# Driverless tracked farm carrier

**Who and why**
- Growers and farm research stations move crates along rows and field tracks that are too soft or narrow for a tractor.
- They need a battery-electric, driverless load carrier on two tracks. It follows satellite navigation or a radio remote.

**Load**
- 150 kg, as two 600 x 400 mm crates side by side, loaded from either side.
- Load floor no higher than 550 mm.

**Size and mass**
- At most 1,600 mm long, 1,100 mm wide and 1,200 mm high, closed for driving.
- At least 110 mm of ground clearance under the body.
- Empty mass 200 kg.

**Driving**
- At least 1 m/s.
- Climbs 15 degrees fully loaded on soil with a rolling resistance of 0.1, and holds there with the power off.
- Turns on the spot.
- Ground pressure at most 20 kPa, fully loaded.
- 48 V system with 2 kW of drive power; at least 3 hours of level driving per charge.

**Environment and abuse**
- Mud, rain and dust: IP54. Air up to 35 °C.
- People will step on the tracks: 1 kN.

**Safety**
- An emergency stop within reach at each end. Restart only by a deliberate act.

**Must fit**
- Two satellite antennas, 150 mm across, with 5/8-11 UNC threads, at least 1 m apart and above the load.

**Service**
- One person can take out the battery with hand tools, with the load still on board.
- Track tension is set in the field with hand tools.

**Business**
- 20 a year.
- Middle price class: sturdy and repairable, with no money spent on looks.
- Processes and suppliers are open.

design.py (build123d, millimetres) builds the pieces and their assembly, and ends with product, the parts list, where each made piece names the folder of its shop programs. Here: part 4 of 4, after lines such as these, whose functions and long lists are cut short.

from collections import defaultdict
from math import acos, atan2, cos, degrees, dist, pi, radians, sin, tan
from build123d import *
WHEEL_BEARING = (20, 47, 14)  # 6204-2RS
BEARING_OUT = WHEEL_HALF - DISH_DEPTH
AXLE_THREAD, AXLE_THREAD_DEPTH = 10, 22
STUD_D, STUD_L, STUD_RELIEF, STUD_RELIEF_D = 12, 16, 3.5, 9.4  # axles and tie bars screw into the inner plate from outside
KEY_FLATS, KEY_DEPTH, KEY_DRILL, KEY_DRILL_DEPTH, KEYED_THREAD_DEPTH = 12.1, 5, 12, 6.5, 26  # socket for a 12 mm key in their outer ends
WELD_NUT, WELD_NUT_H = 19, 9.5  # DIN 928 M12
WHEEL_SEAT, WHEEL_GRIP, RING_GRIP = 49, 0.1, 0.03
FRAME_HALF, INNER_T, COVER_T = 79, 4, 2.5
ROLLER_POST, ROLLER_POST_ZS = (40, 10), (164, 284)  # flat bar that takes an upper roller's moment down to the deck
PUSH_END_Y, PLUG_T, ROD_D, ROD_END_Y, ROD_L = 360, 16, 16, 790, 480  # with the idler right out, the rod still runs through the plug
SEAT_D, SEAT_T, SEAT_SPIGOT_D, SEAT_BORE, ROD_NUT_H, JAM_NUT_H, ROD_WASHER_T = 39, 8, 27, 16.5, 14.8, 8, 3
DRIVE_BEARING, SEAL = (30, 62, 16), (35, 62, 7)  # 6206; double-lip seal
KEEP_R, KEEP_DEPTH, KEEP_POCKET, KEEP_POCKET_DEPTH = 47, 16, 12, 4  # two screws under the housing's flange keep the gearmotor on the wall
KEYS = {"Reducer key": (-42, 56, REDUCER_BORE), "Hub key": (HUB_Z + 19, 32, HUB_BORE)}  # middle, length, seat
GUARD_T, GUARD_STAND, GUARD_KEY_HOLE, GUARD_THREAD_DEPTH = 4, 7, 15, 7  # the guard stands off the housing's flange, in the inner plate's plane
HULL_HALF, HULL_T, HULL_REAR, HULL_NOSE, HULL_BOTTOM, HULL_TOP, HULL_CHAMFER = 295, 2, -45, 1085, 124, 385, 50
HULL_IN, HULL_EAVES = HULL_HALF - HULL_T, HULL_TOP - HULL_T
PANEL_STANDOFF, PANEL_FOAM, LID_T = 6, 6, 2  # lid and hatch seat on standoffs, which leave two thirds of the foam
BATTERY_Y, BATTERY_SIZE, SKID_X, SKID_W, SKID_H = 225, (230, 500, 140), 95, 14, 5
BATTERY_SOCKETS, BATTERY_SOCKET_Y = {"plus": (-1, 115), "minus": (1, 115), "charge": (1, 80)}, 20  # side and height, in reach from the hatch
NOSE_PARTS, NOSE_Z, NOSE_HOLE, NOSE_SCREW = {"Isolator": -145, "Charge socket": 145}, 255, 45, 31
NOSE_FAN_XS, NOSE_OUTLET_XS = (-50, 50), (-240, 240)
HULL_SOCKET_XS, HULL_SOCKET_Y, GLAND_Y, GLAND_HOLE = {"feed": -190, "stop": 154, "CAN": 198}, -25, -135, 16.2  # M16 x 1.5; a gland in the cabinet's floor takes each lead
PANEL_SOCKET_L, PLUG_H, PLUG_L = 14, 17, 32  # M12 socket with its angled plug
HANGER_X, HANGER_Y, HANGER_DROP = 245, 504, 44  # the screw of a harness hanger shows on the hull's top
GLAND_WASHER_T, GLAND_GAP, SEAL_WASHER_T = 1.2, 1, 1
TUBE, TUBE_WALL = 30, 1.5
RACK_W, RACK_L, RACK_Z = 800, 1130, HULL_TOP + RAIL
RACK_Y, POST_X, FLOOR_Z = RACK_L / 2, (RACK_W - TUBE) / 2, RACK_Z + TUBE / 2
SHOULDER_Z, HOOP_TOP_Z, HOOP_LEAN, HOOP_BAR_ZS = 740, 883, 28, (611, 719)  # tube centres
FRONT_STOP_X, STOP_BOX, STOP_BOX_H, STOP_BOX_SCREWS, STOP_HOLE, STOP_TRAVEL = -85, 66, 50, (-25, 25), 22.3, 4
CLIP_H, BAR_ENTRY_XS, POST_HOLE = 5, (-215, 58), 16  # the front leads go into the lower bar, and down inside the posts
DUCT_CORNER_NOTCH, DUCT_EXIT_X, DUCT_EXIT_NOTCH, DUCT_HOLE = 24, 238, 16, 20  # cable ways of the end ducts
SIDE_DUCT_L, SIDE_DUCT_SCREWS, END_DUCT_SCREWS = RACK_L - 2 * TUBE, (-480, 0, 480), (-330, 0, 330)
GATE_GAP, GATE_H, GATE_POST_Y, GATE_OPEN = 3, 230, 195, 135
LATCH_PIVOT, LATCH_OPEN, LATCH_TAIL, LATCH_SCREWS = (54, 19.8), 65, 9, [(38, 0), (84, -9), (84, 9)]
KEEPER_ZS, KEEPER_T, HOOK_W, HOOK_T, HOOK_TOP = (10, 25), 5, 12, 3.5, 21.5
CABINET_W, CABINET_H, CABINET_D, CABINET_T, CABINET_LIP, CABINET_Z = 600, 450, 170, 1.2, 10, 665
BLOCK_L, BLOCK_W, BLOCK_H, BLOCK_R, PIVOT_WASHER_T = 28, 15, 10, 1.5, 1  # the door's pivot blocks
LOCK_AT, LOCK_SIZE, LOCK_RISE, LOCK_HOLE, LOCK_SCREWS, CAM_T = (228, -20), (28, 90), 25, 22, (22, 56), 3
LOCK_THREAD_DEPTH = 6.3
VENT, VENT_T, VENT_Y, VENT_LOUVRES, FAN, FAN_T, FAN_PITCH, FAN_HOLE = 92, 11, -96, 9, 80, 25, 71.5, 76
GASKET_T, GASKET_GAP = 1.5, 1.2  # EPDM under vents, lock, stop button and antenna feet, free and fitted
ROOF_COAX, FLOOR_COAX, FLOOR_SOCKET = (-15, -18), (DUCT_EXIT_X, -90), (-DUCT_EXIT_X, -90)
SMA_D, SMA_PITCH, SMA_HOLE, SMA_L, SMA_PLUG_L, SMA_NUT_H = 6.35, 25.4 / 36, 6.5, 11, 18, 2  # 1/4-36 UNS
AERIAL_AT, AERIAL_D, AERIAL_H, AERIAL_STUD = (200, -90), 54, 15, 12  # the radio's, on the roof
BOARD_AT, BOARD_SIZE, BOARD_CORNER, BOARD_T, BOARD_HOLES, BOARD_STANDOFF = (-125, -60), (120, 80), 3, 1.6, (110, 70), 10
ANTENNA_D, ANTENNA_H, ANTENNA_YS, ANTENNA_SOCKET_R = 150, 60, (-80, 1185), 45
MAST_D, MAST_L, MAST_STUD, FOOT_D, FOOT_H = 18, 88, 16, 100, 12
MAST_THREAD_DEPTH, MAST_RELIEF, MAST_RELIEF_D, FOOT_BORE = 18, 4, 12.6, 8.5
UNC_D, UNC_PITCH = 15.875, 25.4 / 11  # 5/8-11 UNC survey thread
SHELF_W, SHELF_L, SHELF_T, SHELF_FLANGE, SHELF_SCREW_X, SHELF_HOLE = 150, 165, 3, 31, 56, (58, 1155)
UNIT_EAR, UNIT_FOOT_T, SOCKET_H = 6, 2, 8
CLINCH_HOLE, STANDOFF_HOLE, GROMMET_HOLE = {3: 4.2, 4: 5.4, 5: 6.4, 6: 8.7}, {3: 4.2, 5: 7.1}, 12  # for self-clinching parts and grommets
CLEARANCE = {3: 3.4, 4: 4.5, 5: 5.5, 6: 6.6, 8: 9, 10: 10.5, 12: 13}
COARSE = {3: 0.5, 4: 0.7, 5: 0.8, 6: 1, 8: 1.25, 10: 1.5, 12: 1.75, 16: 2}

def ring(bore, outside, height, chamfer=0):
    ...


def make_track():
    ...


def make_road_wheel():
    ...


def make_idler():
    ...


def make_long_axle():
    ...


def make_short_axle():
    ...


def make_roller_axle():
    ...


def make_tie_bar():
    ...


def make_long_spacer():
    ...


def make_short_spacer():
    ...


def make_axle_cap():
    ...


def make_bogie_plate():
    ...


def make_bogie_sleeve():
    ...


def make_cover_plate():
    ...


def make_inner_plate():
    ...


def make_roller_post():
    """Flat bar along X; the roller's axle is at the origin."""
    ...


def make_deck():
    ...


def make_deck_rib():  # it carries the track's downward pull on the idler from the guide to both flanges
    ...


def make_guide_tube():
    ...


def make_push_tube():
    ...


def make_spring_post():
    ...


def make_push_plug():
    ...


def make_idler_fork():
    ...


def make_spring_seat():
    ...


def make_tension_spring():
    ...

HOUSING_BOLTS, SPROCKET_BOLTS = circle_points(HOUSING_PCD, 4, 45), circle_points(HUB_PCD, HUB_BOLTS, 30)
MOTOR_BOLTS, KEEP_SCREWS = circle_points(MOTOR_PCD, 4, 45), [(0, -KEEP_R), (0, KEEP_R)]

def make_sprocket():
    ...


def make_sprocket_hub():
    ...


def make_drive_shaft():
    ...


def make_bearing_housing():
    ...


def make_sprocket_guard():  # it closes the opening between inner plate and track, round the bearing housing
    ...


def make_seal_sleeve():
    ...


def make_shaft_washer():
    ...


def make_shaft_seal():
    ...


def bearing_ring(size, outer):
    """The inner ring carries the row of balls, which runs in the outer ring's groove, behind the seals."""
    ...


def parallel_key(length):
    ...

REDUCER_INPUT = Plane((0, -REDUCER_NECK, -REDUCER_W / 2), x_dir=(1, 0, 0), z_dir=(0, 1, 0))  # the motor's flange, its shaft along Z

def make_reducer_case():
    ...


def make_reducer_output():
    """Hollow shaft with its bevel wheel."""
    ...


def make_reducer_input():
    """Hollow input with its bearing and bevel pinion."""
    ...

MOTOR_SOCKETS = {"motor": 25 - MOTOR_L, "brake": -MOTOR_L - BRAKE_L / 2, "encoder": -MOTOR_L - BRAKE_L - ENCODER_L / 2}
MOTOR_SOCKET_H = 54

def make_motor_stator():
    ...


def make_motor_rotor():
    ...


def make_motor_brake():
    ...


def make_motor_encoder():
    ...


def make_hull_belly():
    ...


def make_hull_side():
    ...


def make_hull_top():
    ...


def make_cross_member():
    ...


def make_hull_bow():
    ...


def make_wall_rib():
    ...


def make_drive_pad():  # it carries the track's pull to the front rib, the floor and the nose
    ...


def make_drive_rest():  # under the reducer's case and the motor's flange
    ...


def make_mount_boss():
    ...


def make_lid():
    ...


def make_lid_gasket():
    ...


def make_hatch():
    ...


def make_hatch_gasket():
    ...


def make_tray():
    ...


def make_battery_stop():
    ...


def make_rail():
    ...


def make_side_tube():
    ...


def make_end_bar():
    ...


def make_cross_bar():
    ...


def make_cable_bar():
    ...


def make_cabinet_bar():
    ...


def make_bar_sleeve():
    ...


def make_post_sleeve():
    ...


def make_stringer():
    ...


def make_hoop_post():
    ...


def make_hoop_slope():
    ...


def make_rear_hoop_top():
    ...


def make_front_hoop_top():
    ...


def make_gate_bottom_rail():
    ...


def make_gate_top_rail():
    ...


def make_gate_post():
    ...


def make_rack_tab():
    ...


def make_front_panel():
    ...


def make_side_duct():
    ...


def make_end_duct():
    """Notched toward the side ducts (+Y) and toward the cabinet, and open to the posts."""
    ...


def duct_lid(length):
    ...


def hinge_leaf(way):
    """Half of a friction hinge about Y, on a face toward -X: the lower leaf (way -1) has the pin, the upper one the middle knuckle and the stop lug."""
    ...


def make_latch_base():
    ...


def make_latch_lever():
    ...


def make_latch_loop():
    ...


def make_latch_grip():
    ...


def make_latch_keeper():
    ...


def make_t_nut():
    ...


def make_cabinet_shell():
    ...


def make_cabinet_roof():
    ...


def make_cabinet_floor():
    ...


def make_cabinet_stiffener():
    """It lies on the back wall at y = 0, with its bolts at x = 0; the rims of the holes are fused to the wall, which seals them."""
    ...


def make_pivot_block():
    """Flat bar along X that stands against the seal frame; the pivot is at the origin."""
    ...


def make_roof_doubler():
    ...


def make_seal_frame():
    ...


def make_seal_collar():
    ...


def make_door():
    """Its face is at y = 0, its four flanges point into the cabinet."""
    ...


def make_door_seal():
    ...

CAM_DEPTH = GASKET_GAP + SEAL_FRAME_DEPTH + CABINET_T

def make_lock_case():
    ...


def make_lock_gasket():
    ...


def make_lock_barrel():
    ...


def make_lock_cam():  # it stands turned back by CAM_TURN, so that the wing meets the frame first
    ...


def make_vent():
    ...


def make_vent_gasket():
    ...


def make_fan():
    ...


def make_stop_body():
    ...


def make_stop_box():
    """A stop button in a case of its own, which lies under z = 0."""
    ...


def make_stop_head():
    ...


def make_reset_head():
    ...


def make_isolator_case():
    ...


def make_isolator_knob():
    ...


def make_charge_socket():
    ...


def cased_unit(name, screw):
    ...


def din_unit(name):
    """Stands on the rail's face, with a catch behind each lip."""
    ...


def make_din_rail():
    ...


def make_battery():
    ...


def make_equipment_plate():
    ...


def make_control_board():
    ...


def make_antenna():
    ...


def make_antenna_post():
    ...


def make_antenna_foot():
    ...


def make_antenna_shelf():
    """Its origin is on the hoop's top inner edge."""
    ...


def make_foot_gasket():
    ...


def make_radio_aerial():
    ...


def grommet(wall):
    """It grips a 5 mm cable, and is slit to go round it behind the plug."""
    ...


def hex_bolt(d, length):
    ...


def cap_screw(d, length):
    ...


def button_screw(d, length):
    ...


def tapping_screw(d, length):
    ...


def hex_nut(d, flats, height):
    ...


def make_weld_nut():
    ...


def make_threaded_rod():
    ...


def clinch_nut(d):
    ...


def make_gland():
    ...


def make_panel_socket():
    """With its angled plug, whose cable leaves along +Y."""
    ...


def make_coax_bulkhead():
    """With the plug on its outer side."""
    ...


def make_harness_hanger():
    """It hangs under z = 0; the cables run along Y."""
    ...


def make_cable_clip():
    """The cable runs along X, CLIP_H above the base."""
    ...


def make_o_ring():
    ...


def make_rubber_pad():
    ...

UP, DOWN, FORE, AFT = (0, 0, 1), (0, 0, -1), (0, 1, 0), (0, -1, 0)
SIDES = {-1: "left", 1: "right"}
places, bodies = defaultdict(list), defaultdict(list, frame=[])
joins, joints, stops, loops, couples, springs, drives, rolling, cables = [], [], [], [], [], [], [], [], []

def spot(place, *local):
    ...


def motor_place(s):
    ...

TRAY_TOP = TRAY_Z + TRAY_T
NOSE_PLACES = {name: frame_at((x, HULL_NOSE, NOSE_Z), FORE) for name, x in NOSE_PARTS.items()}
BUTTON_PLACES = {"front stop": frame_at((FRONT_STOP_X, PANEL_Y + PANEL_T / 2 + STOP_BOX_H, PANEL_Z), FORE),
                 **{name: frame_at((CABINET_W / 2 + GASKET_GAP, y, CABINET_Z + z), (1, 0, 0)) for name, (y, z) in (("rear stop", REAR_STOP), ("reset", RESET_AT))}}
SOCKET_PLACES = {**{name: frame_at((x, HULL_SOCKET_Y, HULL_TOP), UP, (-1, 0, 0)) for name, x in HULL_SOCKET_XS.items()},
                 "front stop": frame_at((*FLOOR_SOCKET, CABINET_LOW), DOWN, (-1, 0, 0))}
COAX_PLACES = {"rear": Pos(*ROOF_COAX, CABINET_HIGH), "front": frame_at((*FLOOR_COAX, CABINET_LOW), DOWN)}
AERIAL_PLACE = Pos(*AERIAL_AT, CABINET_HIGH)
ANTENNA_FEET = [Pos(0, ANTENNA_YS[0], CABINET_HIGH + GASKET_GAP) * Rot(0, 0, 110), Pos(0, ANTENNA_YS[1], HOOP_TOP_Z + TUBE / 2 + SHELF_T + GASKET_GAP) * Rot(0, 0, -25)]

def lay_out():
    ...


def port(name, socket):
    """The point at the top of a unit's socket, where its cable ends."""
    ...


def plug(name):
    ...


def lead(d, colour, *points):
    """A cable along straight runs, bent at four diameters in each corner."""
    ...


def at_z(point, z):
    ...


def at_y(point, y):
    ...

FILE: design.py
def wire_up():
    over = lambda d, colour, a, b, z: lead(d, colour, a, at_z(a, z), at_z(b, z), b)
    before = lambda d, colour, a, b, y: lead(d, colour, a, at_y(a, y), at_y(b, y), b)
    battery = {name: (s * (BATTERY_SIZE[0] / 2 + SOCKET_H), BATTERY_SOCKET_Y, TRAY_TOP + z) for name, (s, z) in BATTERY_SOCKETS.items()}
    isolator = [spot(NOSE_PLACES["Isolator"], x, 0, -50) for x in (-11, 11)]
    controller = lambda socket: port("Motor controller", socket)

    def from_battery(d, colour, name, turn_y, end):
        x, z = BATTERY_SOCKETS[name][0] * 160, battery[name][2]
        turns = [(x, turn_y, z), (end[0], turn_y, z)] if turn_y else [(x, end[1], z)]
        lead(d, colour, battery[name], (x, BATTERY_SOCKET_Y, z), *turns, at_z(end, z), end)

    # Power in the hull, 16 mm2
    fuse_out, contactor_in = port("Main fuse", "out"), port("Contactor", "in")
    from_battery(8, "red", "plus", None, port("Main fuse", "in"))
    lead(8, "red", fuse_out, at_z(fuse_out, 345), (fuse_out[0], 680, 345), (isolator[0][0], 890, 345), at_y(isolator[0], 980), isolator[0])
    lead(8, "red", isolator[1], at_y(isolator[1], 980), (isolator[1][0], 890, 345), (contactor_in[0], 660, 345), at_z(contactor_in, 345), contactor_in)
    over(8, "red", port("Contactor", "out"), controller("plus"), 280)
    from_battery(8, "black", "minus", 640, controller("minus"))
    charge, charge_out = spot(NOSE_PLACES["Charge socket"], 0, 0, -40), port("Charge fuse", "out")
    from_battery(7, "orange", "charge", None, port("Charge fuse", "in"))
    lead(7, "orange", charge_out, at_z(charge_out, 345), (charge[0], 890, 345), at_y(charge, 980), charge)
    over(4, "red", contactor_in, port("Feed fuse", "in"), 262)
    for s, side in SIDES.items():
        for what, d, colour in (("motor", 10, "orange"), ("brake", 5, "black"), ("encoder", 6, "green")):
            over(d, colour, controller(f"{side} {what}"), spot(motor_place(s), 0, MOTOR_SOCKET_H, MOTOR_SOCKETS[what]), 322)
    over(5, "purple", port("Inertial sensor", "CAN"), controller("sensor"), 262)
    for x, side in zip(NOSE_FAN_XS, SIDES.values()):
        fan, socket = (x, HULL_NOSE - HULL_T - FAN_T, NOSE_Z), controller(f"{side} fan")
        lead(3, "black", fan, at_y(fan, 1000), at_z(socket, NOSE_Z), socket)

    # From the tray through the hangers to the three sockets in the hull's top; their plugs' leads dip, and rise into the cabinet's glands
    def to_socket(colour, start, z, name, beside):
        end, level = spot(SOCKET_PLACES[name], 0, 0, GLAND_GAP - PANEL_SOCKET_L), HULL_EAVES - HANGER_DROP
        x = (HANGER_X if end[0] > 0 else -HANGER_X) + beside
        lead(4, colour, start, at_z(start, z), (x, HANGER_Y + 60 + beside * x / HANGER_X, level), (x, HANGER_Y - 60, level), (end[0] + beside, 30, level), at_z(end, level), end)

    to_socket("red", port("Feed fuse", "out"), 290, "feed", 3)
    to_socket("black", controller("minus"), 320, "feed", -3)
    to_socket("grey", port("Contactor", "coil"), 305, "stop", -6)
    to_socket("grey", controller("stop"), 310, "stop", 0)
    to_socket("purple", controller("CAN"), 300, "CAN", 6)

    def riser(d, colour, name, *points):
        start = spot(SOCKET_PLACES[name], 0, PLUG_L, GLAND_GAP + PLUG_H)
        lead(d, colour, start, at_y(start, start[1] - 10), (start[0], GLAND_Y, 391), *points)

    sheath, relay, can = (HULL_SOCKET_XS["feed"], GLAND_Y, 465), port("Safety relay", "drives"), plug("CAN")
    riser(6, "black", "feed", sheath)
    for colour, pole, z in (("red", "plus", 505), ("black", "minus", 495)):
        end = port("Fuse terminals", pole)
        lead(3, colour, sheath, at_z(sheath, z), (end[0], -105, z), at_y(end, -105), end)
    riser(5, "grey", "stop", at_y(relay, GLAND_Y), relay)
    riser(5, "purple", "CAN", (HULL_SOCKET_XS["CAN"], GLAND_Y, 475), (can[0], -66, 475), at_y(can, -66), can)

    # In the cabinet
    for d, colour, a, b, y in (
            (4, "red", port("Fuse terminals", "12 V"), port("Converter 12 V", "in"), -131), (4, "red", port("Fuse terminals", "24 V"), port("Converter 24 V", "in"), -137),
            (4, "blue", port("Converter 12 V", "out"), port("Computer", "12 V"), -131), (4, "blue", port("Converter 24 V", "board"), plug("24 V"), -136),
            (3, "blue", port("Converter 24 V", "relay"), port("Safety relay", "24 V"), -127), (4, "grey", port("Safety relay", "board"), plug("relay"), -144),
            (4, "grey", port("Computer", "board"), plug("computer"), -84), (4, "black", port("Computer", "receiver"), port("Receiver", "computer"), -84),
            (4, "grey", port("Radio", "board"), plug("radio"), -92), (4, "grey", port("Radio", "receiver"), port("Receiver", "radio"), -76)):
        before(d, colour, a, b, y)
    fan = (CABINET_W / 2 - CABINET_T - FAN_T, VENT_Y, CABINET_Z)
    lead(3, "black", fan, (240, VENT_Y, CABINET_Z), (200, -50, CABINET_Z), (-40, -50, CABINET_Z), at_y(plug("fan"), -50), plug("fan"))
    for colour, which, socket, x, y in (("yellow", "rear stop", "rear", 225, -132), ("blue", "reset", "reset", 238, -142)):
        tail, relay = spot(BUTTON_PLACES[which], 0, 0, -40), port("Safety relay", socket)
        lead(4, colour, tail, (x, *tail[1:]), (x, y, 700), at_y(relay, y), relay)
    inner_end = lambda name: spot(COAX_PLACES[name], 0, 0, GLAND_GAP - SMA_L)
    rear, front, aerial, relay = port("Receiver", "rear"), port("Receiver", "front"), port("Radio", "aerial"), port("Safety relay", "front")
    lead(3, "black", inner_end("rear"), at_z(inner_end("rear"), 855), (ROOF_COAX[0], -85, 855), at_y(rear, -85), rear)
    lead(3, "black", inner_end("front"), at_z(inner_end("front"), 600), (front[0], -100, 700), at_y(front, -100), front)
    stud, socket = spot(AERIAL_PLACE, 0, 0, GLAND_GAP - AERIAL_STUD), spot(SOCKET_PLACES["front stop"], 0, 0, GLAND_GAP - PANEL_SOCKET_L)
    lead(3, "black", stud, at_z(stud, 850), at_y(aerial, AERIAL_AT[1]), aerial)
    lead(4, "yellow", socket, at_z(socket, 486), (socket[0], -145, 486), (relay[0], -145, 486), at_y(relay, -145), relay)

    # Antennas and the front stop button. The front leads go into the lower bar, down the posts and aft in the ducts, under their lids.
    sockets = [spot(foot, ANTENNA_SOCKET_R, 0, FOOT_H + MAST_L - 8) for foot in ANTENNA_FEET]
    plugs = {name: spot(place, 0, 0, GLAND_GAP + SMA_PLUG_L) for name, place in COAX_PLACES.items()}
    lead(5, "black", sockets[0], at_z(sockets[0], 965), at_z(plugs["rear"], 925), plugs["rear"])
    bar_z, post_y, duct_z, face = HOOP_BAR_ZS[0], RACK_L - TUBE / 2, RACK_Z - 16, RACK_L + CLIP_H
    inside = lambda s, x: [(x, RACK_L + 24, bar_z), (x, post_y - 9, bar_z), (s * (POST_X + 3), post_y, bar_z), (s * POST_X, post_y, duct_z),
                           (s * POST_X, TUBE / 2, duct_z), (s * DUCT_EXIT_X, TUBE / 2, duct_z), (s * DUCT_EXIT_X, -25, duct_z)]
    lead(5, "black", sockets[1], at_z(sockets[1], 965), (*SHELF_HOLE, 925), (*SHELF_HOLE, 870), (SHELF_HOLE[0], face, 800), (SHELF_HOLE[0], face, 700),
         (BAR_ENTRY_XS[1], RACK_L + 24, 655), *inside(1, BAR_ENTRY_XS[1]), at_z(plugs["front"], 395), plugs["front"])
    box, socket = spot(BUTTON_PLACES["front stop"], -STOP_BOX / 2 - SOCKET_H, 0, -STOP_BOX_H / 2), spot(SOCKET_PLACES["front stop"], 0, PLUG_L, GLAND_GAP + PLUG_H)
    lead(5, "black", box, (BAR_ENTRY_XS[0], *box[1:]), *inside(-1, BAR_ENTRY_XS[0]), at_y(socket, socket[1] + 10), socket)


def copies(name, piece):
    return [place * piece for place in places[name]]


def made(folder, material, finish, **more):
    return {"folder": folder, "material": material, "finish": finish, **more}


def thread(d, start, end, male=False, pitch=None):
    return {"male": male, "d": d, "pitch": pitch or COARSE[d], "from": list(start), "to": list(end)}


def bar_threads(end):
    return [thread(STUD_D, (0, 0, -FRAME_HALF - STUD_RELIEF), (0, 0, -FRAME_HALF - STUD_L), True), thread(AXLE_THREAD, (0, 0, end - KEY_DRILL_DEPTH), (0, 0, end - KEYED_THREAD_DEPTH))]


BLACK, ZINC = "#24262c paint", "zinc steel"
S235, DC01, C45, FREE_CUTTING, AL = "mild steel S235", "steel DC01", "steel C45", "free-cutting steel 11SMnPb30", "aluminium 6061-T6"
S355, AL_SHEET = "structural steel S355", "aluminium 5052-H32"
MOTOR = "brushless servo motor 48 V 1 kW 3000 rpm, 80 mm flange, with 4 N m spring brake and 1024-line encoder"
REDUCER = "right-angle helical-bevel reducer 30:1, 180 N m, hollow output 25"
HINGE, RESET_BUTTON = "friction hinge 60 x 54, 3 N m, with a stop at 135 deg", "push button 22 mm, blue, spring return, one normally open contact"
LATCH, STOP_BUTTON = "over-centre toggle latch with red grip", "emergency stop button 22 mm, latching, two normally closed contacts"
STOP_BOX_UNIT = "emergency stop button in a sealed case with gland and M5 inserts, latching, two normally closed contacts"
LATCHES = [f"{side} {end} latch" for side in SIDES.values() for end in ("rear", "front")]
PAYLOAD_KG = 150

if __name__ == "__main__":
    order = lay_out()
    assembly = Compound(children=[
        *copies("Hull belly", make_hull_belly()),  # Hull belly
        *copies("Hull side", make_hull_side()),  # Hull side
        *copies("Hull top", make_hull_top()),  # Hull top
        *copies("Cross member", make_cross_member()),  # Cross member
        *copies("Hull bow", make_hull_bow()),  # Hull bow
        *copies("Wall rib", make_wall_rib()),  # Wall rib
        *copies("Drive pad", make_drive_pad()),  # Drive pad
        *copies("Drive rest", make_drive_rest()),  # Drive rest
        *copies("Mount boss", make_mount_boss()),  # Mount boss
        *copies("Lid", make_lid()),  # Lid
        *copies("Lid gasket", make_lid_gasket()),  # Lid gasket
        *copies("Hatch", make_hatch()),  # Hatch
        *copies("Hatch gasket", make_hatch_gasket()),  # Hatch gasket
        *copies("Tray", make_tray()),  # Tray
        *copies("Battery stop", make_battery_stop()),  # Battery stop
        *copies("Bearing housing", make_bearing_housing()),  # Bearing housing
        *copies("Drive shaft", make_drive_shaft()),  # Drive shaft
        *copies("Seal sleeve", make_seal_sleeve()),  # Seal sleeve
        *copies("Sprocket hub", make_sprocket_hub()),  # Sprocket hub
        *copies("Sprocket", make_sprocket()),  # Sprocket
        *copies("Shaft washer", make_shaft_washer()),  # Shaft washer
        *copies("Sprocket guard", make_sprocket_guard()),  # Sprocket guard
        *copies("Inner plate", make_inner_plate()),  # Inner plate
        *copies("Roller post", make_roller_post()),  # Roller post
        *copies("Deck", make_deck()),  # Deck
        *copies("Deck rib", make_deck_rib()),  # Deck rib
        *copies("Guide tube", make_guide_tube()),  # Guide tube
        *copies("Spring post", make_spring_post()),  # Spring post
        *copies("Cover plate", make_cover_plate()),  # Cover plate
        *copies("Tie bar", make_tie_bar()),  # Tie bar
        *copies("Idler fork", make_idler_fork()),  # Idler fork
        *copies("Push tube", make_push_tube()),  # Push tube
        *copies("Push plug", make_push_plug()),  # Push plug
        *copies("Spring seat", make_spring_seat()),  # Spring seat
        *copies("Tension spring", make_tension_spring()),  # Tension spring
        *copies("Road wheel", make_road_wheel()),  # Road wheel
        *copies("Idler", make_idler()),  # Idler
        *copies("Long axle", make_long_axle()),  # Long axle
        *copies("Short axle", make_short_axle()),  # Short axle
        *copies("Roller axle", make_roller_axle()),  # Roller axle
        *copies("Long spacer", make_long_spacer()),  # Long spacer
        *copies("Short spacer", make_short_spacer()),  # Short spacer
        *copies("Axle cap", make_axle_cap()),  # Axle cap
        *copies("Bogie plate", make_bogie_plate()),  # Bogie plate
        *copies("Bogie sleeve", make_bogie_sleeve()),  # Bogie sleeve
        *copies("Rail", make_rail()),  # Rail
        *copies("Side tube", make_side_tube()),  # Side tube
        *copies("End bar", make_end_bar()),  # End bar
        *copies("Cross bar", make_cross_bar()),  # Cross bar
        *copies("Cable bar", make_cable_bar()),  # Cable bar
        *copies("Cabinet bar", make_cabinet_bar()),  # Cabinet bar
        *copies("Stringer", make_stringer()),  # Stringer
        *copies("Hoop post", make_hoop_post()),  # Hoop post
        *copies("Post sleeve", make_post_sleeve()),  # Post sleeve
        *copies("Bar sleeve", make_bar_sleeve()),  # Bar sleeve
        *copies("Hoop slope", make_hoop_slope()),  # Hoop slope
        *copies("Rear hoop top", make_rear_hoop_top()),  # Rear hoop top
        *copies("Front hoop top", make_front_hoop_top()),  # Front hoop top
        *copies("Front panel", make_front_panel()),  # Front panel
        *copies("Rack tab", make_rack_tab()),  # Rack tab
        *copies("Gate bottom rail", make_gate_bottom_rail()),  # Gate bottom rail
        *copies("Gate top rail", make_gate_top_rail()),  # Gate top rail
        *copies("Gate post", make_gate_post()),  # Gate post
        *copies("Antenna shelf", make_antenna_shelf()),  # Antenna shelf
        *copies("Cabinet shell", make_cabinet_shell()),  # Cabinet shell
        *copies("Cabinet roof", make_cabinet_roof()),  # Cabinet roof
        *copies("Cabinet floor", make_cabinet_floor()),  # Cabinet floor
        *copies("Cabinet stiffener", make_cabinet_stiffener()),  # Cabinet stiffener
        *copies("Seal frame", make_seal_frame()),  # Seal frame
        *copies("Door", make_door()),  # Door
        *copies("Seal collar", make_seal_collar()),  # Seal collar
        *copies("Pivot block", make_pivot_block()),  # Pivot block
        *copies("Roof doubler", make_roof_doubler()),  # Roof doubler
        *copies("Lock cam", make_lock_cam()),  # Lock cam
        *copies("Equipment plate", make_equipment_plate()),  # Equipment plate
        *copies("Vent gasket", make_vent_gasket()),  # Vent gasket
        *copies("Lock gasket", make_lock_gasket()),  # Lock gasket
        *copies("Control board", make_control_board()),  # Control board
        *copies("Antenna post", make_antenna_post()),  # Antenna post
        *copies("Antenna foot", make_antenna_foot()),  # Antenna foot
        *copies("Foot gasket", make_foot_gasket()),  # Foot gasket
        *copies("Track", make_track()),  # Track
        *copies("Reducer case", make_reducer_case()),  # Reducer case
        *copies("Reducer output", make_reducer_output()),  # Reducer output
        *copies("Reducer input", make_reducer_input()),  # Reducer input
        *copies("Motor stator", make_motor_stator()),  # Motor stator
        *copies("Motor rotor", make_motor_rotor()),  # Motor rotor
        *copies("Motor brake", make_motor_brake()),  # Motor brake
        *copies("Motor encoder", make_motor_encoder()),  # Motor encoder
        *copies("Drive bearing outer", bearing_ring(DRIVE_BEARING, True)),  # Drive bearing outer
        *copies("Drive bearing inner", bearing_ring(DRIVE_BEARING, False)),  # Drive bearing inner
        *copies("Wheel bearing outer", bearing_ring(WHEEL_BEARING, True)),  # Wheel bearing outer
        *copies("Wheel bearing inner", bearing_ring(WHEEL_BEARING, False)),  # Wheel bearing inner
        *copies("Tolerance ring", ring(WHEEL_BEARING[1] - RING_GRIP, WHEEL_SEAT, WHEEL_BEARING[2])),  # Tolerance ring
        *copies("Shaft seal", make_shaft_seal()),  # Shaft seal
        *copies("Housing O-ring", make_o_ring()),  # Housing O-ring
        *copies("Reducer key", parallel_key(KEYS["Reducer key"][1])),  # Reducer key
        *copies("Hub key", parallel_key(KEYS["Hub key"][1])),  # Hub key
        *copies("Tension rod", make_threaded_rod()),  # Tension rod
        *copies("Tension nut", hex_nut(ROD_D, 24, ROD_NUT_H)),  # Tension nut
        *copies("Jam nut", hex_nut(ROD_D, 24, JAM_NUT_H)),  # Jam nut
        *copies("Rod washer", ring(17, 30, ROD_WASHER_T)),  # Rod washer
        *copies("Weld nut", make_weld_nut()),  # Weld nut
        *copies("Battery", make_battery()),  # Battery
        *copies("Main fuse", cased_unit("Main fuse", 4)),  # Main fuse
        *copies("Feed fuse", cased_unit("Feed fuse", 4)),  # Feed fuse
        *copies("Charge fuse", cased_unit("Charge fuse", 4)),  # Charge fuse
        *copies("Contactor", cased_unit("Contactor", 4)),  # Contactor
        *copies("Inertial sensor", cased_unit("Inertial sensor", 4)),  # Inertial sensor
        *copies("Motor controller", cased_unit("Motor controller", 4)),  # Motor controller
        *copies("Isolator case", make_isolator_case()),  # Isolator case
        *copies("Isolator knob", make_isolator_knob()),  # Isolator knob
        *copies("Charge socket", make_charge_socket()),  # Charge socket
        *copies("Computer", cased_unit("Computer", 3)),  # Computer
        *copies("Receiver", cased_unit("Receiver", 3)),  # Receiver
        *copies("Radio", cased_unit("Radio", 3)),  # Radio
        *copies("Fuse terminals", din_unit("Fuse terminals")),  # Fuse terminals
        *copies("Converter 12 V", din_unit("Converter 12 V")),  # Converter 12 V
        *copies("Converter 24 V", din_unit("Converter 24 V")),  # Converter 24 V
        *copies("Safety relay", din_unit("Safety relay")),  # Safety relay
        *copies("DIN rail", make_din_rail()),  # DIN rail
        *copies("Stop button body", make_stop_body()),  # Stop button body
        *copies("Stop button head", make_stop_head()),  # Stop button head
        *copies("Stop box", make_stop_box()),  # Stop box
        *copies("Stop box head", make_stop_head()),  # Stop box head
        *copies("Reset button body", make_stop_body()),  # Reset button body
        *copies("Reset button head", make_reset_head()),  # Reset button head
        *copies("Stop button nut", hex_nut(22, 27, 6)),  # Stop button nut
        *copies("Fan", make_fan()),  # Fan
        *copies("Hull fan", make_fan()),  # Hull fan
        *copies("Vent", make_vent()),  # Vent
        *copies("Antenna", make_antenna()),  # Antenna
        *copies("Radio aerial", make_radio_aerial()),  # Radio aerial
        *copies("Side duct", make_side_duct()),  # Side duct
        *copies("End duct", make_end_duct()),  # End duct
        *copies("Side duct lid", duct_lid(SIDE_DUCT_L)),  # Side duct lid
        *copies("End duct lid", duct_lid(RACK_W)),  # End duct lid
        *copies("Panel socket", make_panel_socket()),  # Panel socket
        *copies("Coax bulkhead", make_coax_bulkhead()),  # Coax bulkhead
        *copies("Bulkhead washer", ring(SMA_D, 11, GLAND_WASHER_T)),  # Bulkhead washer
        *copies("Bulkhead nut", hex_nut(SMA_D, 8, SMA_NUT_H)),  # Bulkhead nut
        *copies("Harness hanger", make_harness_hanger()),  # Harness hanger
        *copies("Bar grommet", grommet(TUBE_WALL)),  # Bar grommet
        *copies("Shelf grommet", grommet(SHELF_T)),  # Shelf grommet
        *copies("Gland", make_gland()),  # Gland
        *copies("Button washer", ring(22, 30, GASKET_T)),  # Button washer
        *copies("Gland washer", ring(16, 21, GLAND_WASHER_T)),  # Gland washer

        *copies("Sealing washer", ring(8, 14, SEAL_WASHER_T)),  # Sealing washer
        *copies("Cable clip", make_cable_clip()),  # Cable clip
        *copies("Gland nut", hex_nut(16, 24, 8)),  # Gland nut
        *copies("Door seal", make_door_seal()),  # Door seal
        *copies("Lock case", make_lock_case()),  # Lock case
        *copies("Lock barrel", make_lock_barrel()),  # Lock barrel
        *copies("Hinge fixed leaf", hinge_leaf(-1)),  # Hinge fixed leaf
        *copies("Hinge moving leaf", hinge_leaf(1)),  # Hinge moving leaf
        *copies("Latch base", make_latch_base()),  # Latch base
        *copies("Latch lever", make_latch_lever()),  # Latch lever
        *copies("Latch loop", make_latch_loop()),  # Latch loop
        *copies("Latch grip", make_latch_grip()),  # Latch grip
        *copies("Latch keeper", make_latch_keeper()),  # Latch keeper
        *copies("Gate pad", make_rubber_pad()),  # Gate pad
        *copies("T-nut", make_t_nut()),  # T-nut
        *copies("Clinch nut", clinch_nut(6)),  # Clinch nut
        *copies("Panel nut", clinch_nut(5)),  # Panel nut
        *copies("Unit nut", clinch_nut(4)),  # Unit nut
        *copies("Small nut", clinch_nut(3)),  # Small nut
        *copies("Panel standoff", ring(5, STANDOFF_HOLE[5], PANEL_STANDOFF)),  # Panel standoff
        *copies("Board standoff", ring(3, STANDOFF_HOLE[3], BOARD_STANDOFF)),  # Board standoff
        *copies("Pivot washer", ring(5.3, 10, PIVOT_WASHER_T)),  # Pivot washer
        *copies("Guard spacer", ring(CLEARANCE[5], 10, GUARD_STAND)),  # Guard spacer
        *copies("Washer", ring(8.4, 16, 1.6)),  # Washer
        *copies("Cabinet nut", hex_nut(8, 13, 6.8)),  # Cabinet nut
        *copies("Cabinet bolt", hex_bolt(8, 55)),  # Cabinet bolt
        *copies("Rack bolt", hex_bolt(8, 16)),  # Rack bolt
        *copies("Sprocket bolt", hex_bolt(8, 20)),  # Sprocket bolt
        *copies("Axle bolt", hex_bolt(10, 20)),  # Axle bolt
        *copies("Shaft bolt", hex_bolt(10, 25)),  # Shaft bolt
        *copies("Mount bolt", hex_bolt(12, 20)),  # Mount bolt
        *copies("Housing screw", cap_screw(8, 35)),  # Housing screw
        *copies("Motor screw", cap_screw(6, 20)),  # Motor screw
        *copies("Rail screw", cap_screw(6, 35)),  # Rail screw
        *copies("Cover screw", button_screw(10, 25)),  # Cover screw
        *copies("Antenna screw", button_screw(8, 30)),  # Antenna screw
        *copies("Keep screw", button_screw(6, 20)),  # Keep screw
        *copies("Deck screw", button_screw(6, 10)),  # Deck screw
        *copies("Pivot screw", button_screw(5, 16)),  # Pivot screw
        *copies("Panel screw", button_screw(5, 10)),  # Panel screw
        *copies("Keeper screw", button_screw(4, 35)),  # Keeper screw
        *copies("Lid screw", button_screw(5, 8)),  # Lid screw
        *copies("Hatch screw", button_screw(5, 10)),  # Hatch screw
        *copies("Unit screw", button_screw(4, 8)),  # Unit screw
        *copies("Small screw", button_screw(3, 6)),  # Small screw
        *copies("Sheet screw", tapping_screw(4.8, 9.5)),  # Sheet screw
        *copies("Duct screw", tapping_screw(4.2, 9.5)),  # Duct screw
        *copies("Latch screw", tapping_screw(3.5, 9.5)),  # Latch screw
        *copies("Vent screw", tapping_screw(3.5, 9.5)),  # Vent screw
        *copies("Fan screw", tapping_screw(3.5, 35)),  # Fan screw
    ])

    product = {
        "name": "Tracked electric farm carrier",
        "yearly": 20,
        "pieces": {
            "Hull belly": made("hull_belly", S235, BLACK),
            "Hull side": made("hull_side", S235, BLACK),
            "Hull top": made("hull_top", S235, BLACK),
            "Cross member": made("cross_member", S235, BLACK),
            "Hull bow": made("hull_bow", S235, BLACK),
            "Wall rib": made("wall_rib", S235, BLACK),
            "Drive pad": made("drive_pad", S235, BLACK),
            "Drive rest": made("drive_rest", S235, BLACK),
            "Mount boss": made("mount_boss", S235, BLACK),
            "Lid": made("lid", AL_SHEET, BLACK),
            "Lid gasket": made("lid_gasket", "foam", "black rubber"),
            "Hatch": made("hatch", AL_SHEET, BLACK),
            "Hatch gasket": made("hatch_gasket", "foam", "black rubber"),
            "Tray": made("tray", AL_SHEET, "aluminium"),
            "Battery stop": made("battery_stop", S235, ZINC),
            "Bearing housing": made("bearing_housing", AL, "aluminium"),
            "Drive shaft": made("drive_shaft", C45, "blackened steel"),
            "Seal sleeve": made("seal_sleeve", "stainless steel 420", "stainless steel"),
            "Sprocket hub": made("sprocket_hub", C45, "blackened steel"),
            "Sprocket": made("sprocket", "alloy steel 42CrMo4", BLACK),
            "Shaft washer": made("shaft_washer", FREE_CUTTING, ZINC),
            "Sprocket guard": made("sprocket_guard", AL_SHEET, BLACK),
            "Inner plate": made("inner_plate", S355, BLACK),
            "Roller post": made("roller_post", S355, BLACK, threads=[thread(STUD_D, (0, 0, -ROLLER_POST[1] / 2), (0, 0, ROLLER_POST[1] / 2))]),
            "Deck": made("deck", S355, BLACK),
            "Deck rib": made("deck_rib", S355, BLACK),
            "Guide tube": made("guide_tube", S235, BLACK),
            "Spring post": made("spring_post", S235, BLACK),
            "Cover plate": made("cover_plate", S355, BLACK),
            "Tie bar": made("tie_bar", AL, "aluminium", threads=bar_threads(FRAME_HALF)),
            "Idler fork": made("idler_fork", S355, BLACK),
            "Push tube": made("push_tube", S235, BLACK),
            "Push plug": made("push_plug", S235, BLACK),
            "Spring seat": made("spring_seat", AL, "aluminium"),
            "Tension spring": made("tension_spring", "spring steel", "blackened steel"),
            "Road wheel": made("road_wheel", "PA6", "#2b2a2c plastic"),
            "Idler": made("idler", "PA6", "#2b2a2c plastic"),
            "Long axle": made("long_axle", C45, ZINC, threads=bar_threads(FRAME_HALF)),
            "Short axle": made("short_axle", C45, ZINC),
            "Roller axle": made("roller_axle", C45, ZINC, threads=bar_threads(BEARING_OUT)),
            "Long spacer": made("long_spacer", "acetal (POM)", "black plastic"),
            "Short spacer": made("short_spacer", "acetal (POM)", "black plastic"),
            "Axle cap": made("axle_cap", AL, BLACK),
            "Bogie plate": made("bogie_plate", S235, BLACK),
            "Bogie sleeve": made("bogie_sleeve", "acetal (POM)", "black plastic"),
            "Rail": made("rail", "aluminium 6063-T6", "aluminium"),
            "Side tube": made("side_tube", S235, BLACK),
            "End bar": made("end_bar", S235, BLACK),
            "Cross bar": made("cross_bar", S235, BLACK),
            "Cable bar": made("cable_bar", S235, BLACK),
            "Cabinet bar": made("cabinet_bar", S235, BLACK),
            "Stringer": made("stringer", S235, BLACK),
            "Hoop post": made("hoop_post", S235, BLACK),
            "Post sleeve": made("post_sleeve", S235, BLACK),
            "Bar sleeve": made("bar_sleeve", S235, BLACK),
            "Hoop slope": made("hoop_slope", S235, BLACK),
            "Rear hoop top": made("rear_hoop_top", S235, BLACK),
            "Front hoop top": made("front_hoop_top", S235, BLACK),
            "Front panel": made("front_panel", S235, BLACK),
            "Rack tab": made("rack_tab", S235, BLACK),
            "Gate bottom rail": made("gate_bottom_rail", S235, BLACK),
            "Gate top rail": made("gate_top_rail", S235, BLACK),
            "Gate post": made("gate_post", S235, BLACK),
            "Antenna shelf": made("antenna_shelf", AL_SHEET, BLACK),
            "Cabinet shell": made("cabinet_shell", DC01, BLACK),
            "Cabinet roof": made("cabinet_roof", DC01, BLACK),
            "Cabinet floor": made("cabinet_floor", DC01, BLACK),
            "Cabinet stiffener": made("cabinet_stiffener", S235, BLACK),
            "Seal frame": made("seal_frame", DC01, BLACK),
            "Door": made("door", DC01, BLACK),
            "Seal collar": made("seal_collar", S235, BLACK),
            "Pivot block": made("pivot_block", S235, BLACK),
            "Roof doubler": made("roof_doubler", AL_SHEET, "aluminium"),
            "Lock cam": made("lock_cam", S235, ZINC),
            "Equipment plate": made("equipment_plate", AL_SHEET, "aluminium"),
            "Vent gasket": made("vent_gasket", "rubber EPDM", "black rubber"),
            "Lock gasket": made("lock_gasket", "rubber EPDM", "black rubber"),
            "Control board": made("control_board", "FR4", "green plastic"),
            "Antenna post": made("antenna_post", AL, "aluminium", threads=[thread(UNC_D, (0, 0, MAST_L + MAST_RELIEF), (0, 0, MAST_L + MAST_STUD), True, UNC_PITCH)]),
            "Antenna foot": made("antenna_foot", AL, BLACK),
            "Foot gasket": made("foot_gasket", "rubber EPDM", "black rubber"),
            "Track": {"bought": "rubber track 150 x 60 x 46 with steel cords and cross bars", "finish": "#2f2c2b rubber", "material": "rubber NR", "grams": 12000},
            "Reducer case": {"bought": REDUCER, "finish": "aluminium", "material": "aluminium A380", "grams": 2900, "threads": [*[thread(8, (x, y, 0), (x, y, -21)) for x, y in HOUSING_BOLTS],
                         *[thread(6, (x, y, 0), (x, y, -KEEP_DEPTH)) for x, y in KEEP_SCREWS],
                         *[thread(6, spot(REDUCER_INPUT.location, x, y, 0), spot(REDUCER_INPUT.location, x, y, 14)) for x, y in MOTOR_BOLTS]]},
            "Reducer output": {"bought": REDUCER, "finish": "steel", "material": "alloy steel 42CrMo4", "grams": 1300},
            "Reducer input": {"bought": REDUCER, "finish": "steel", "material": "alloy steel 42CrMo4", "grams": 450},
            "Motor stator": {"bought": MOTOR, "finish": "black paint", "material": "aluminium 6063-T6", "grams": 2300},
            "Motor rotor": {"bought": MOTOR, "finish": "steel", "material": "steel C45", "grams": 1100},
            "Motor brake": {"bought": MOTOR, "finish": "dark grey paint", "material": "steel C45", "grams": 650},
            "Motor encoder": {"bought": MOTOR, "finish": "black plastic", "material": "PA6-GF30", "grams": 120},
            "Drive bearing outer": {"bought": "ball bearing 6206-2RS 30 x 62 x 16", "finish": "steel", "material": "bearing steel 100Cr6", "grams": 140},
            "Drive bearing inner": {"bought": "ball bearing 6206-2RS 30 x 62 x 16", "finish": "steel", "material": "bearing steel 100Cr6", "grams": 60},
            "Wheel bearing outer": {"bought": "sealed ball bearing 6204-2RS 20 x 47 x 14", "finish": "steel", "material": "bearing steel 100Cr6", "grams": 72},
            "Wheel bearing inner": {"bought": "sealed ball bearing 6204-2RS 20 x 47 x 14", "finish": "steel", "material": "bearing steel 100Cr6", "grams": 34},
            "Tolerance ring": {"bought": "tolerance ring 47 x 49 x 14, waves inward", "finish": "stainless steel", "material": "stainless spring steel 301", "grams": 7},
            "Shaft seal": {"bought": "double-lip shaft seal 35 x 62 x 7", "finish": "black rubber", "material": "rubber NBR", "grams": 22},
            "Housing O-ring": {"bought": "ORING 113x2"},
            "Reducer key": {"bought": "parallel key DIN 6885 A 8 x 7 x 56", "finish": "steel", "material": "steel C45", "grams": 24},
            "Hub key": {"bought": "parallel key DIN 6885 A 8 x 7 x 32", "finish": "steel", "material": "steel C45", "grams": 14},
            "Tension rod": {"bought": f"ROD M{ROD_D}x{ROD_L}"},
            "Tension nut": {"bought": "ISO4032 M16"},
            "Jam nut": {"bought": "ISO4035 M16"},
            "Rod washer": {"bought": "ISO7089 M16"},
            "Weld nut": {"bought": "square weld nut DIN 928 M12", "finish": "#24262c paint", "material": "mild steel S235", "grams": 18, "threads": [thread(STUD_D, (0, 0, 0), (0, 0, WELD_NUT_H))]},
            "Battery": {"bought": "LiFePO4 battery pack 48 V 50 Ah in a slide-in case, with management board, protection and thermistor", "finish": "#2a4a8a paint", "material": "aluminium 5052-H32", "grams": 21000},
            "Main fuse": {"bought": "fuse holder with 80 A 58 V fuse", "finish": "black plastic", "material": "PBT-GF30 V0", "grams": 90},
            "Feed fuse": {"bought": "fuse holder with 10 A 58 V fuse", "finish": "black plastic", "material": "PBT-GF30 V0", "grams": 30},
            "Charge fuse": {"bought": "fuse holder with 25 A 80 V fuse", "finish": "black plastic", "material": "PBT-GF30 V0", "grams": 30},
            "Contactor": {"bought": "DC contactor 48 V 100 A with precharge and mirror contact, coil 24 V 0.3 A", "finish": "black plastic", "material": "PBT-GF30 V0", "grams": 350},
            "Inertial sensor": {"bought": "inertial sensor, CAN, 24 V 0.5 W", "finish": "orange paint", "material": "aluminium 6061-T6", "grams": 70},
            "Motor controller": {"bought": "two-channel brushless motor controller 48 V, 2 x 30 A, 60 A peak, with safe torque off, separately fed brake outputs, fan outputs, and CAN looped through", "finish": "aluminium", "material": "aluminium 6063-T6", "grams": 1500},
            "Isolator case": {"bought": "battery isolator switch 48 V 100 A with flange gasket", "finish": "black plastic", "material": "PA6-GF30 V0", "grams": 150},
            "Isolator knob": {"bought": "battery isolator switch 48 V 100 A with flange gasket", "finish": "#c0281e plastic", "material": "PA6-GF30 V0", "grams": 25},
            "Charge socket": {"bought": "charge socket 60 V 20 A with cap and flange gasket", "finish": "black plastic", "material": "PA6-GF30 V0", "grams": 90},
            "Computer": {"bought": "fanless navigation computer 12 V 15 W with USB and 3.3 V serial port", "finish": "dark grey paint", "material": "aluminium 6063-T6", "grams": 650},
            "Receiver": {"bought": "two-antenna RTK receiver 5 V 2 W", "finish": "aluminium", "material": "aluminium 6063-T6", "grams": 250},
            "Radio": {"bought": "868 / 915 MHz radio for corrections and remote control 5 V 2 W, SMA aerial socket", "finish": "#2a4a8a paint", "material": "aluminium 6063-T6", "grams": 110},
            "Fuse terminals": {"bought": "DIN rail fuse terminals 2 x 4 A", "finish": "grey plastic", "material": "PA6 V0", "grams": 60},
            "Converter 12 V": {"bought": "DIN rail converter 48 V to 12 V 30 W", "finish": "grey plastic", "material": "PC V0", "grams": 180},
            "Converter 24 V": {"bought": "DIN rail converter 48 V to 24 V 60 W", "finish": "grey plastic", "material": "PC V0", "grams": 240},
            "Safety relay": {"bought": "two-channel safety relay 24 V 2 W with monitored manual reset, four safety contacts and a signal contact", "finish": "#e0b818 plastic", "material": "PC V0", "grams": 200},
            "DIN rail": {"bought": "DIN rail TS 35 x 7.5 x 220", "finish": "zinc steel", "material": "galvanised steel DX51D", "grams": 75},
            "Stop button body": {"bought": STOP_BUTTON, "finish": "black plastic", "material": "PA6 V0", "grams": 30, "threads": [thread(22, (0, 0, 0), (0, 0, -14), True, 1.5)]},
            "Stop button head": {"bought": STOP_BUTTON, "finish": "#c0281e plastic", "material": "PA6 V0", "grams": 15},
            "Stop box": {"bought": STOP_BOX_UNIT, "finish": "#e0b818 plastic", "material": "PC V0", "grams": 120, "threads": [thread(5, (x, 0, -STOP_BOX_H), (x, 0, 10 - STOP_BOX_H)) for x in STOP_BOX_SCREWS]},
            "Stop box head": {"bought": STOP_BOX_UNIT, "finish": "#c0281e plastic", "material": "PA6 V0", "grams": 15},
            "Reset button body": {"bought": RESET_BUTTON, "finish": "black plastic", "material": "PA6 V0", "grams": 25, "threads": [thread(22, (0, 0, 0), (0, 0, -14), True, 1.5)]},
            "Reset button head": {"bought": RESET_BUTTON, "finish": "#2456b0 plastic", "material": "PA6 V0", "grams": 4},
            "Stop button nut": {"bought": "panel nut M22 x 1.5", "finish": "black plastic", "material": "PA6", "grams": 3, "threads": [thread(22, (0, 0, 0), (0, 0, 6), False, 1.5)]},
            "Fan": {"bought": "fan 80 x 25 with guard, 24 V 2 W", "finish": "black plastic", "material": "PBT-GF30 V0", "grams": 80},
            "Hull fan": {"bought": "fan 80 x 25 with guard, 48 V 6 W, 110 m3/h, IP55", "finish": "black plastic", "material": "PBT-GF30 V0", "grams": 100},
            "Vent": {"bought": "louvred vent 92 x 92 with filter mat", "finish": "#dedcc8 plastic", "material": "ABS", "grams": 35},
            "Antenna": {"bought": "GNSS survey antenna 150 mm, 5/8-11 UNC, TNC", "finish": "#f0f0ee plastic", "material": "ASA", "grams": 400, "threads": [thread(UNC_D, (0, 0, 0), (0, 0, MAST_STUD + 2), False, UNC_PITCH)]},
            "Radio aerial": {"bought": "868 / 915 MHz puck aerial 54 x 15, M16 x 1.5 stud, IP67, with SMA lead", "finish": "black plastic", "material": "ASA", "grams": 50, "threads": [thread(16, (0, 0, 0), (0, 0, -AERIAL_STUD), True, 1.5)]},
            "Side duct": {"bought": "slotted wiring duct 30 x 28, cut to 1070", "finish": "#c9cbcd plastic", "material": "PVC", "grams": 140},
            "End duct": {"bought": "slotted wiring duct 30 x 28, cut to 800 and notched", "finish": "#c9cbcd plastic", "material": "PVC", "grams": 100},
            "Side duct lid": {"bought": "snap-on lid for wiring duct 30, cut to 1070", "finish": "#c9cbcd plastic", "material": "PVC", "grams": 70},
            "End duct lid": {"bought": "snap-on lid for wiring duct 30, cut to 800", "finish": "#c9cbcd plastic", "material": "PVC", "grams": 53},
            "Panel socket": {"bought": "M12 panel socket, M16 x 1.5, IP67, 63 V, coded for its lead, with angled plug", "finish": "black plastic", "material": "PA6-GF30 V0", "grams": 35, "threads": [thread(16, (0, 0, 0), (0, 0, -PANEL_SOCKET_L), True, 1.5)]},
            "Coax bulkhead": {"bought": "SMA bulkhead adapter, IP67, with plug", "finish": "chrome", "material": "brass C360", "grams": 8, "threads": [thread(SMA_D, (0, 0, 0), (0, 0, -SMA_L), True, SMA_PITCH)]},
            "Bulkhead washer": {"bought": "flat sealing washer 6.35 x 11 x 1.2", "finish": "black rubber", "material": "rubber EPDM", "grams": 0.1},
            "Bulkhead nut": {"bought": "SMA panel nut 1/4-36 UNS", "finish": "chrome", "material": "brass C360", "grams": 0.4, "threads": [thread(SMA_D, (0, 0, 0), (0, 0, SMA_NUT_H), False, SMA_PITCH)]},
            "Harness hanger": {"bought": "standoff cable saddle, 44 high, with M5 insert", "finish": "black plastic", "material": "PA6", "grams": 7, "threads": [thread(5, (0, 0, 0), (0, 0, -10))]},
            "Bar grommet": {"bought": "slit cable grommet 12 x 5 for 1.5 mm sheet", "finish": "black rubber", "material": "rubber EPDM", "grams": 1},
            "Shelf grommet": {"bought": "slit cable grommet 12 x 5 for 3 mm sheet", "finish": "black rubber", "material": "rubber EPDM", "grams": 1},
            "Gland": {"bought": "GLAND M16", "finish": "black plastic"},
            "Button washer": {"bought": "flat sealing washer 22 x 30 x 1.5", "finish": "black rubber", "material": "rubber EPDM", "grams": 1},
            "Gland washer": {"bought": "flat sealing washer 16 x 21 x 1.2", "finish": "black rubber", "material": "rubber EPDM", "grams": 1},
            "Sealing washer": {"bought": "bonded sealing washer M8, steel with an NBR lip", "finish": "zinc steel", "material": "mild steel S235", "grams": 1},
            "Cable clip": {"bought": "self-adhesive cable clip for 5 mm", "finish": "black plastic", "material": "PA6", "grams": 1},
            "Gland nut": {"bought": "ISO4035 M16x1.5"},
            "Door seal": {"bought": "self-adhesive EPDM sponge strip 14 x 5", "finish": "black rubber", "material": "foam", "grams": 20},
            "Lock case": {"bought": "flush cabinet lock 28 x 90", "finish": "chrome", "material": "zinc", "grams": 90, "threads": [thread(4, (0, y, 0), (0, y, LOCK_THREAD_DEPTH)) for y in LOCK_SCREWS]},
            "Lock barrel": {"bought": "flush cabinet lock 28 x 90", "finish": "chrome", "material": "zinc", "grams": 25, "threads": [thread(5, (0, 0, -CAM_DEPTH - CAM_T), (0, 0, 13 - CAM_DEPTH - CAM_T))]},
            "Hinge fixed leaf": {"bought": HINGE, "finish": "stainless steel", "material": "stainless steel 304", "grams": 45},
            "Hinge moving leaf": {"bought": HINGE, "finish": "stainless steel", "material": "stainless steel 304", "grams": 35},
            "Latch base": {"bought": LATCH, "finish": "chrome", "material": "steel DC01", "grams": 40},
            "Latch lever": {"bought": LATCH, "finish": "chrome", "material": "steel DC01", "grams": 30},
            "Latch loop": {"bought": LATCH, "finish": "chrome", "material": "steel C45", "grams": 15},
            "Latch grip": {"bought": LATCH, "finish": "#e0392e plastic", "material": "PVC", "grams": 7},
            "Latch keeper": {"bought": "keeper for a toggle latch", "finish": "chrome", "material": "steel DC01", "grams": 30, "threads": [thread(4, (-GATE_GAP, 0, z), (KEEPER_T - GATE_GAP + 3 * (z < HOOK_TOP), 0, z)) for z in KEEPER_ZS]},
            "Gate pad": {"bought": "FOOT 10x3"},
            "T-nut": {"bought": "T-nut M8 for slot 8", "finish": "zinc steel", "material": "mild steel S235", "grams": 11, "threads": [thread(8, (0, 0, -1.3), (0, 0, -9.5))]},
            "Clinch nut": {"bought": "CLINCH M6"},
            "Panel nut": {"bought": "CLINCH M5"},
            "Unit nut": {"bought": "CLINCH M4"},
            "Small nut": {"bought": "CLINCH M3"},
            "Panel standoff": {"bought": "STANDOFF M5x6"},
            "Board standoff": {"bought": "STANDOFF M3x10"},
            "Pivot washer": {"bought": "NYLON M5"},
            "Guard spacer": {"bought": "distance tube 5.5 x 10 x 7", "finish": "aluminium", "material": "aluminium 6061-T6", "grams": 1},
            "Washer": {"bought": "ISO7089 M8"},
            "Cabinet nut": {"bought": "ISO4032 M8"},
            "Cabinet bolt": {"bought": "ISO4017 M8x55"},
            "Rack bolt": {"bought": "ISO4017 M8x16"},
            "Sprocket bolt": {"bought": "ISO4017 M8x20"},
            "Axle bolt": {"bought": "ISO4017 M10x20"},
            "Shaft bolt": {"bought": "ISO4017 M10x25"},
            "Mount bolt": {"bought": "ISO4017 M12x20"},
            "Housing screw": {"bought": "ISO4762 M8x35"},
            "Motor screw": {"bought": "ISO4762 M6x20"},
            "Rail screw": {"bought": "ISO4762 M6x35"},
            "Cover screw": {"bought": "ISO7380 M10x25", "finish": "blackened steel"},
            "Antenna screw": {"bought": "ISO7380 M8x30"},
            "Keep screw": {"bought": "ISO7380 M6x20"},
            "Deck screw": {"bought": "ISO7380 M6x10", "finish": "blackened steel"},
            "Pivot screw": {"bought": "ISO7380 M5x16", "finish": "blackened steel"},
            "Panel screw": {"bought": "ISO7380 M5x10", "finish": "blackened steel"},
            "Keeper screw": {"bought": "ISO7380 M4x35"},
            "Lid screw": {"bought": "ISO7380 M5x8 sealing", "finish": "blackened steel"},  # with an O-ring under the head
            "Hatch screw": {"bought": "ISO7380 M5x10 sealing", "finish": "blackened steel"},  # with an O-ring under the head
            "Unit screw": {"bought": "ISO7380 M4x8"},
            "Small screw": {"bought": "ISO7380 M3x6"},
            "Sheet screw": {"bought": "TAPPING 4.8x9.5"},
            "Duct screw": {"bought": "TAPPING 4.2x9.5"},
            "Latch screw": {"bought": "TAPPING 3.5x9.5"},
            "Vent screw": {"bought": "TAPPING 3.5x9.5"},
            "Fan screw": {"bought": "TAPPING 3.5x35"},
        },
        "bodies": dict(bodies),
        "joins": joins,  # welds are MIG fillets and stitches; clinch nuts and standoffs are cold-formed into the sheet, and stand as pressed
        "joints": joints,
        "stops": stops,
        "loops": loops,
        "couples": couples,
        "springs": springs,
        "drives": drives,
        "rolls": {"along": FORE, "wheels": rolling, "driven_by": rolling[0][0]},
        "tools": [{"on": "Cross bar-2", "at": [0, RACK_Y, RACK_Z + TUBE], "payload_kg": PAYLOAD_KG}],
        "carries": [{"on": ["Cross bar-1", "Cross bar-2", "Cross bar-3"], "newtons": round(PAYLOAD_KG * 9.81)}],
        # Rails:   48 V, 80 A: battery - main fuse - isolator - contactor - motor controller; the charge socket goes through its 25 A fuse to the pack's management board.
        #          48 V, 10 A: from the contactor's live side through the feed fuse and two 4 A fuse terminals to both converters, so the computer stays on after a stop.
        #          24 V, 2.5 A: safety relay, control board, contactor's coil, brakes and inertial sensor, 1.6 A in all.
        #          12 V, 2.5 A: computer, which feeds the receiver by USB.  5 V and 3.3 V: made on the board; 5 V feeds the radio.
        # Motors:  25 A rated, 50 A peak, each from one 60 A channel of the controller (orange, 3 x 4 mm2).  Encoders: to the controller (green).
        # Brakes:  24 V, 0.5 A, from the controller's brake outputs (black), which have no supply but the one through the safety relay.
        # Sensors: the CAN lead (purple) takes the board's fused 24 V on through the controller to the inertial sensor.
        # Aerials: both antennas go by coax and a sealed bulkhead to the receiver; the radio has its own aerial on the roof.
        # Stop:    either button opens the safety relay. Its four contacts cut the contactor's coil, both channels of the controller's safe torque off, and the
        #          brakes' supply (grey, eight cores), and its signal contact tells the board, which drops its coil output and its drive orders.
        #          It closes again only when the blue reset button is pressed and let go, and the contactor's mirror contact, in the same loop, is shut.
        # Fans:    the cabinet's from the board's second output; the hull's, 48 V, 0.13 A each, from the controller.
        # Plugs:   rack and cabinet come off the hull at three M12 plugs. The leads end in screw terminals behind the glands; an SMA plug passes a 12 mm hole.
        "cables": cables,
        "order": order,  # each weldment is welded and coated before anything is fitted to it, and cables are laid as their units go in
        "show": [
            {"move": {"left sprocket": 360, "right sprocket": 360}, "seconds": 1.8},
            {"move": {latch: LATCH_OPEN - 2 for latch in LATCHES}, "seconds": 0.4},
            {"move": {"left gate": GATE_OPEN - 5, "right gate": GATE_OPEN - 5, "door": 100}, "seconds": 1.3},
            {"move": {"left gate": 0, "right gate": 0, "door": 0}, "seconds": 1},
            {"move": {"door lock": 90, **{latch: 0 for latch in LATCHES}}, "seconds": 0.4},
            {"move": {"left sprocket": 0, "right sprocket": 0}, "seconds": 1.6},
        ],
        "spec": {"grams": 200000, "volts": 48, "watts": 2000, "ip": 54,
                 "loads": [{"on": "Road wheel-7", "newtons": 1000, "way": DOWN}]},  # someone steps on the track, over an upper roller
    }
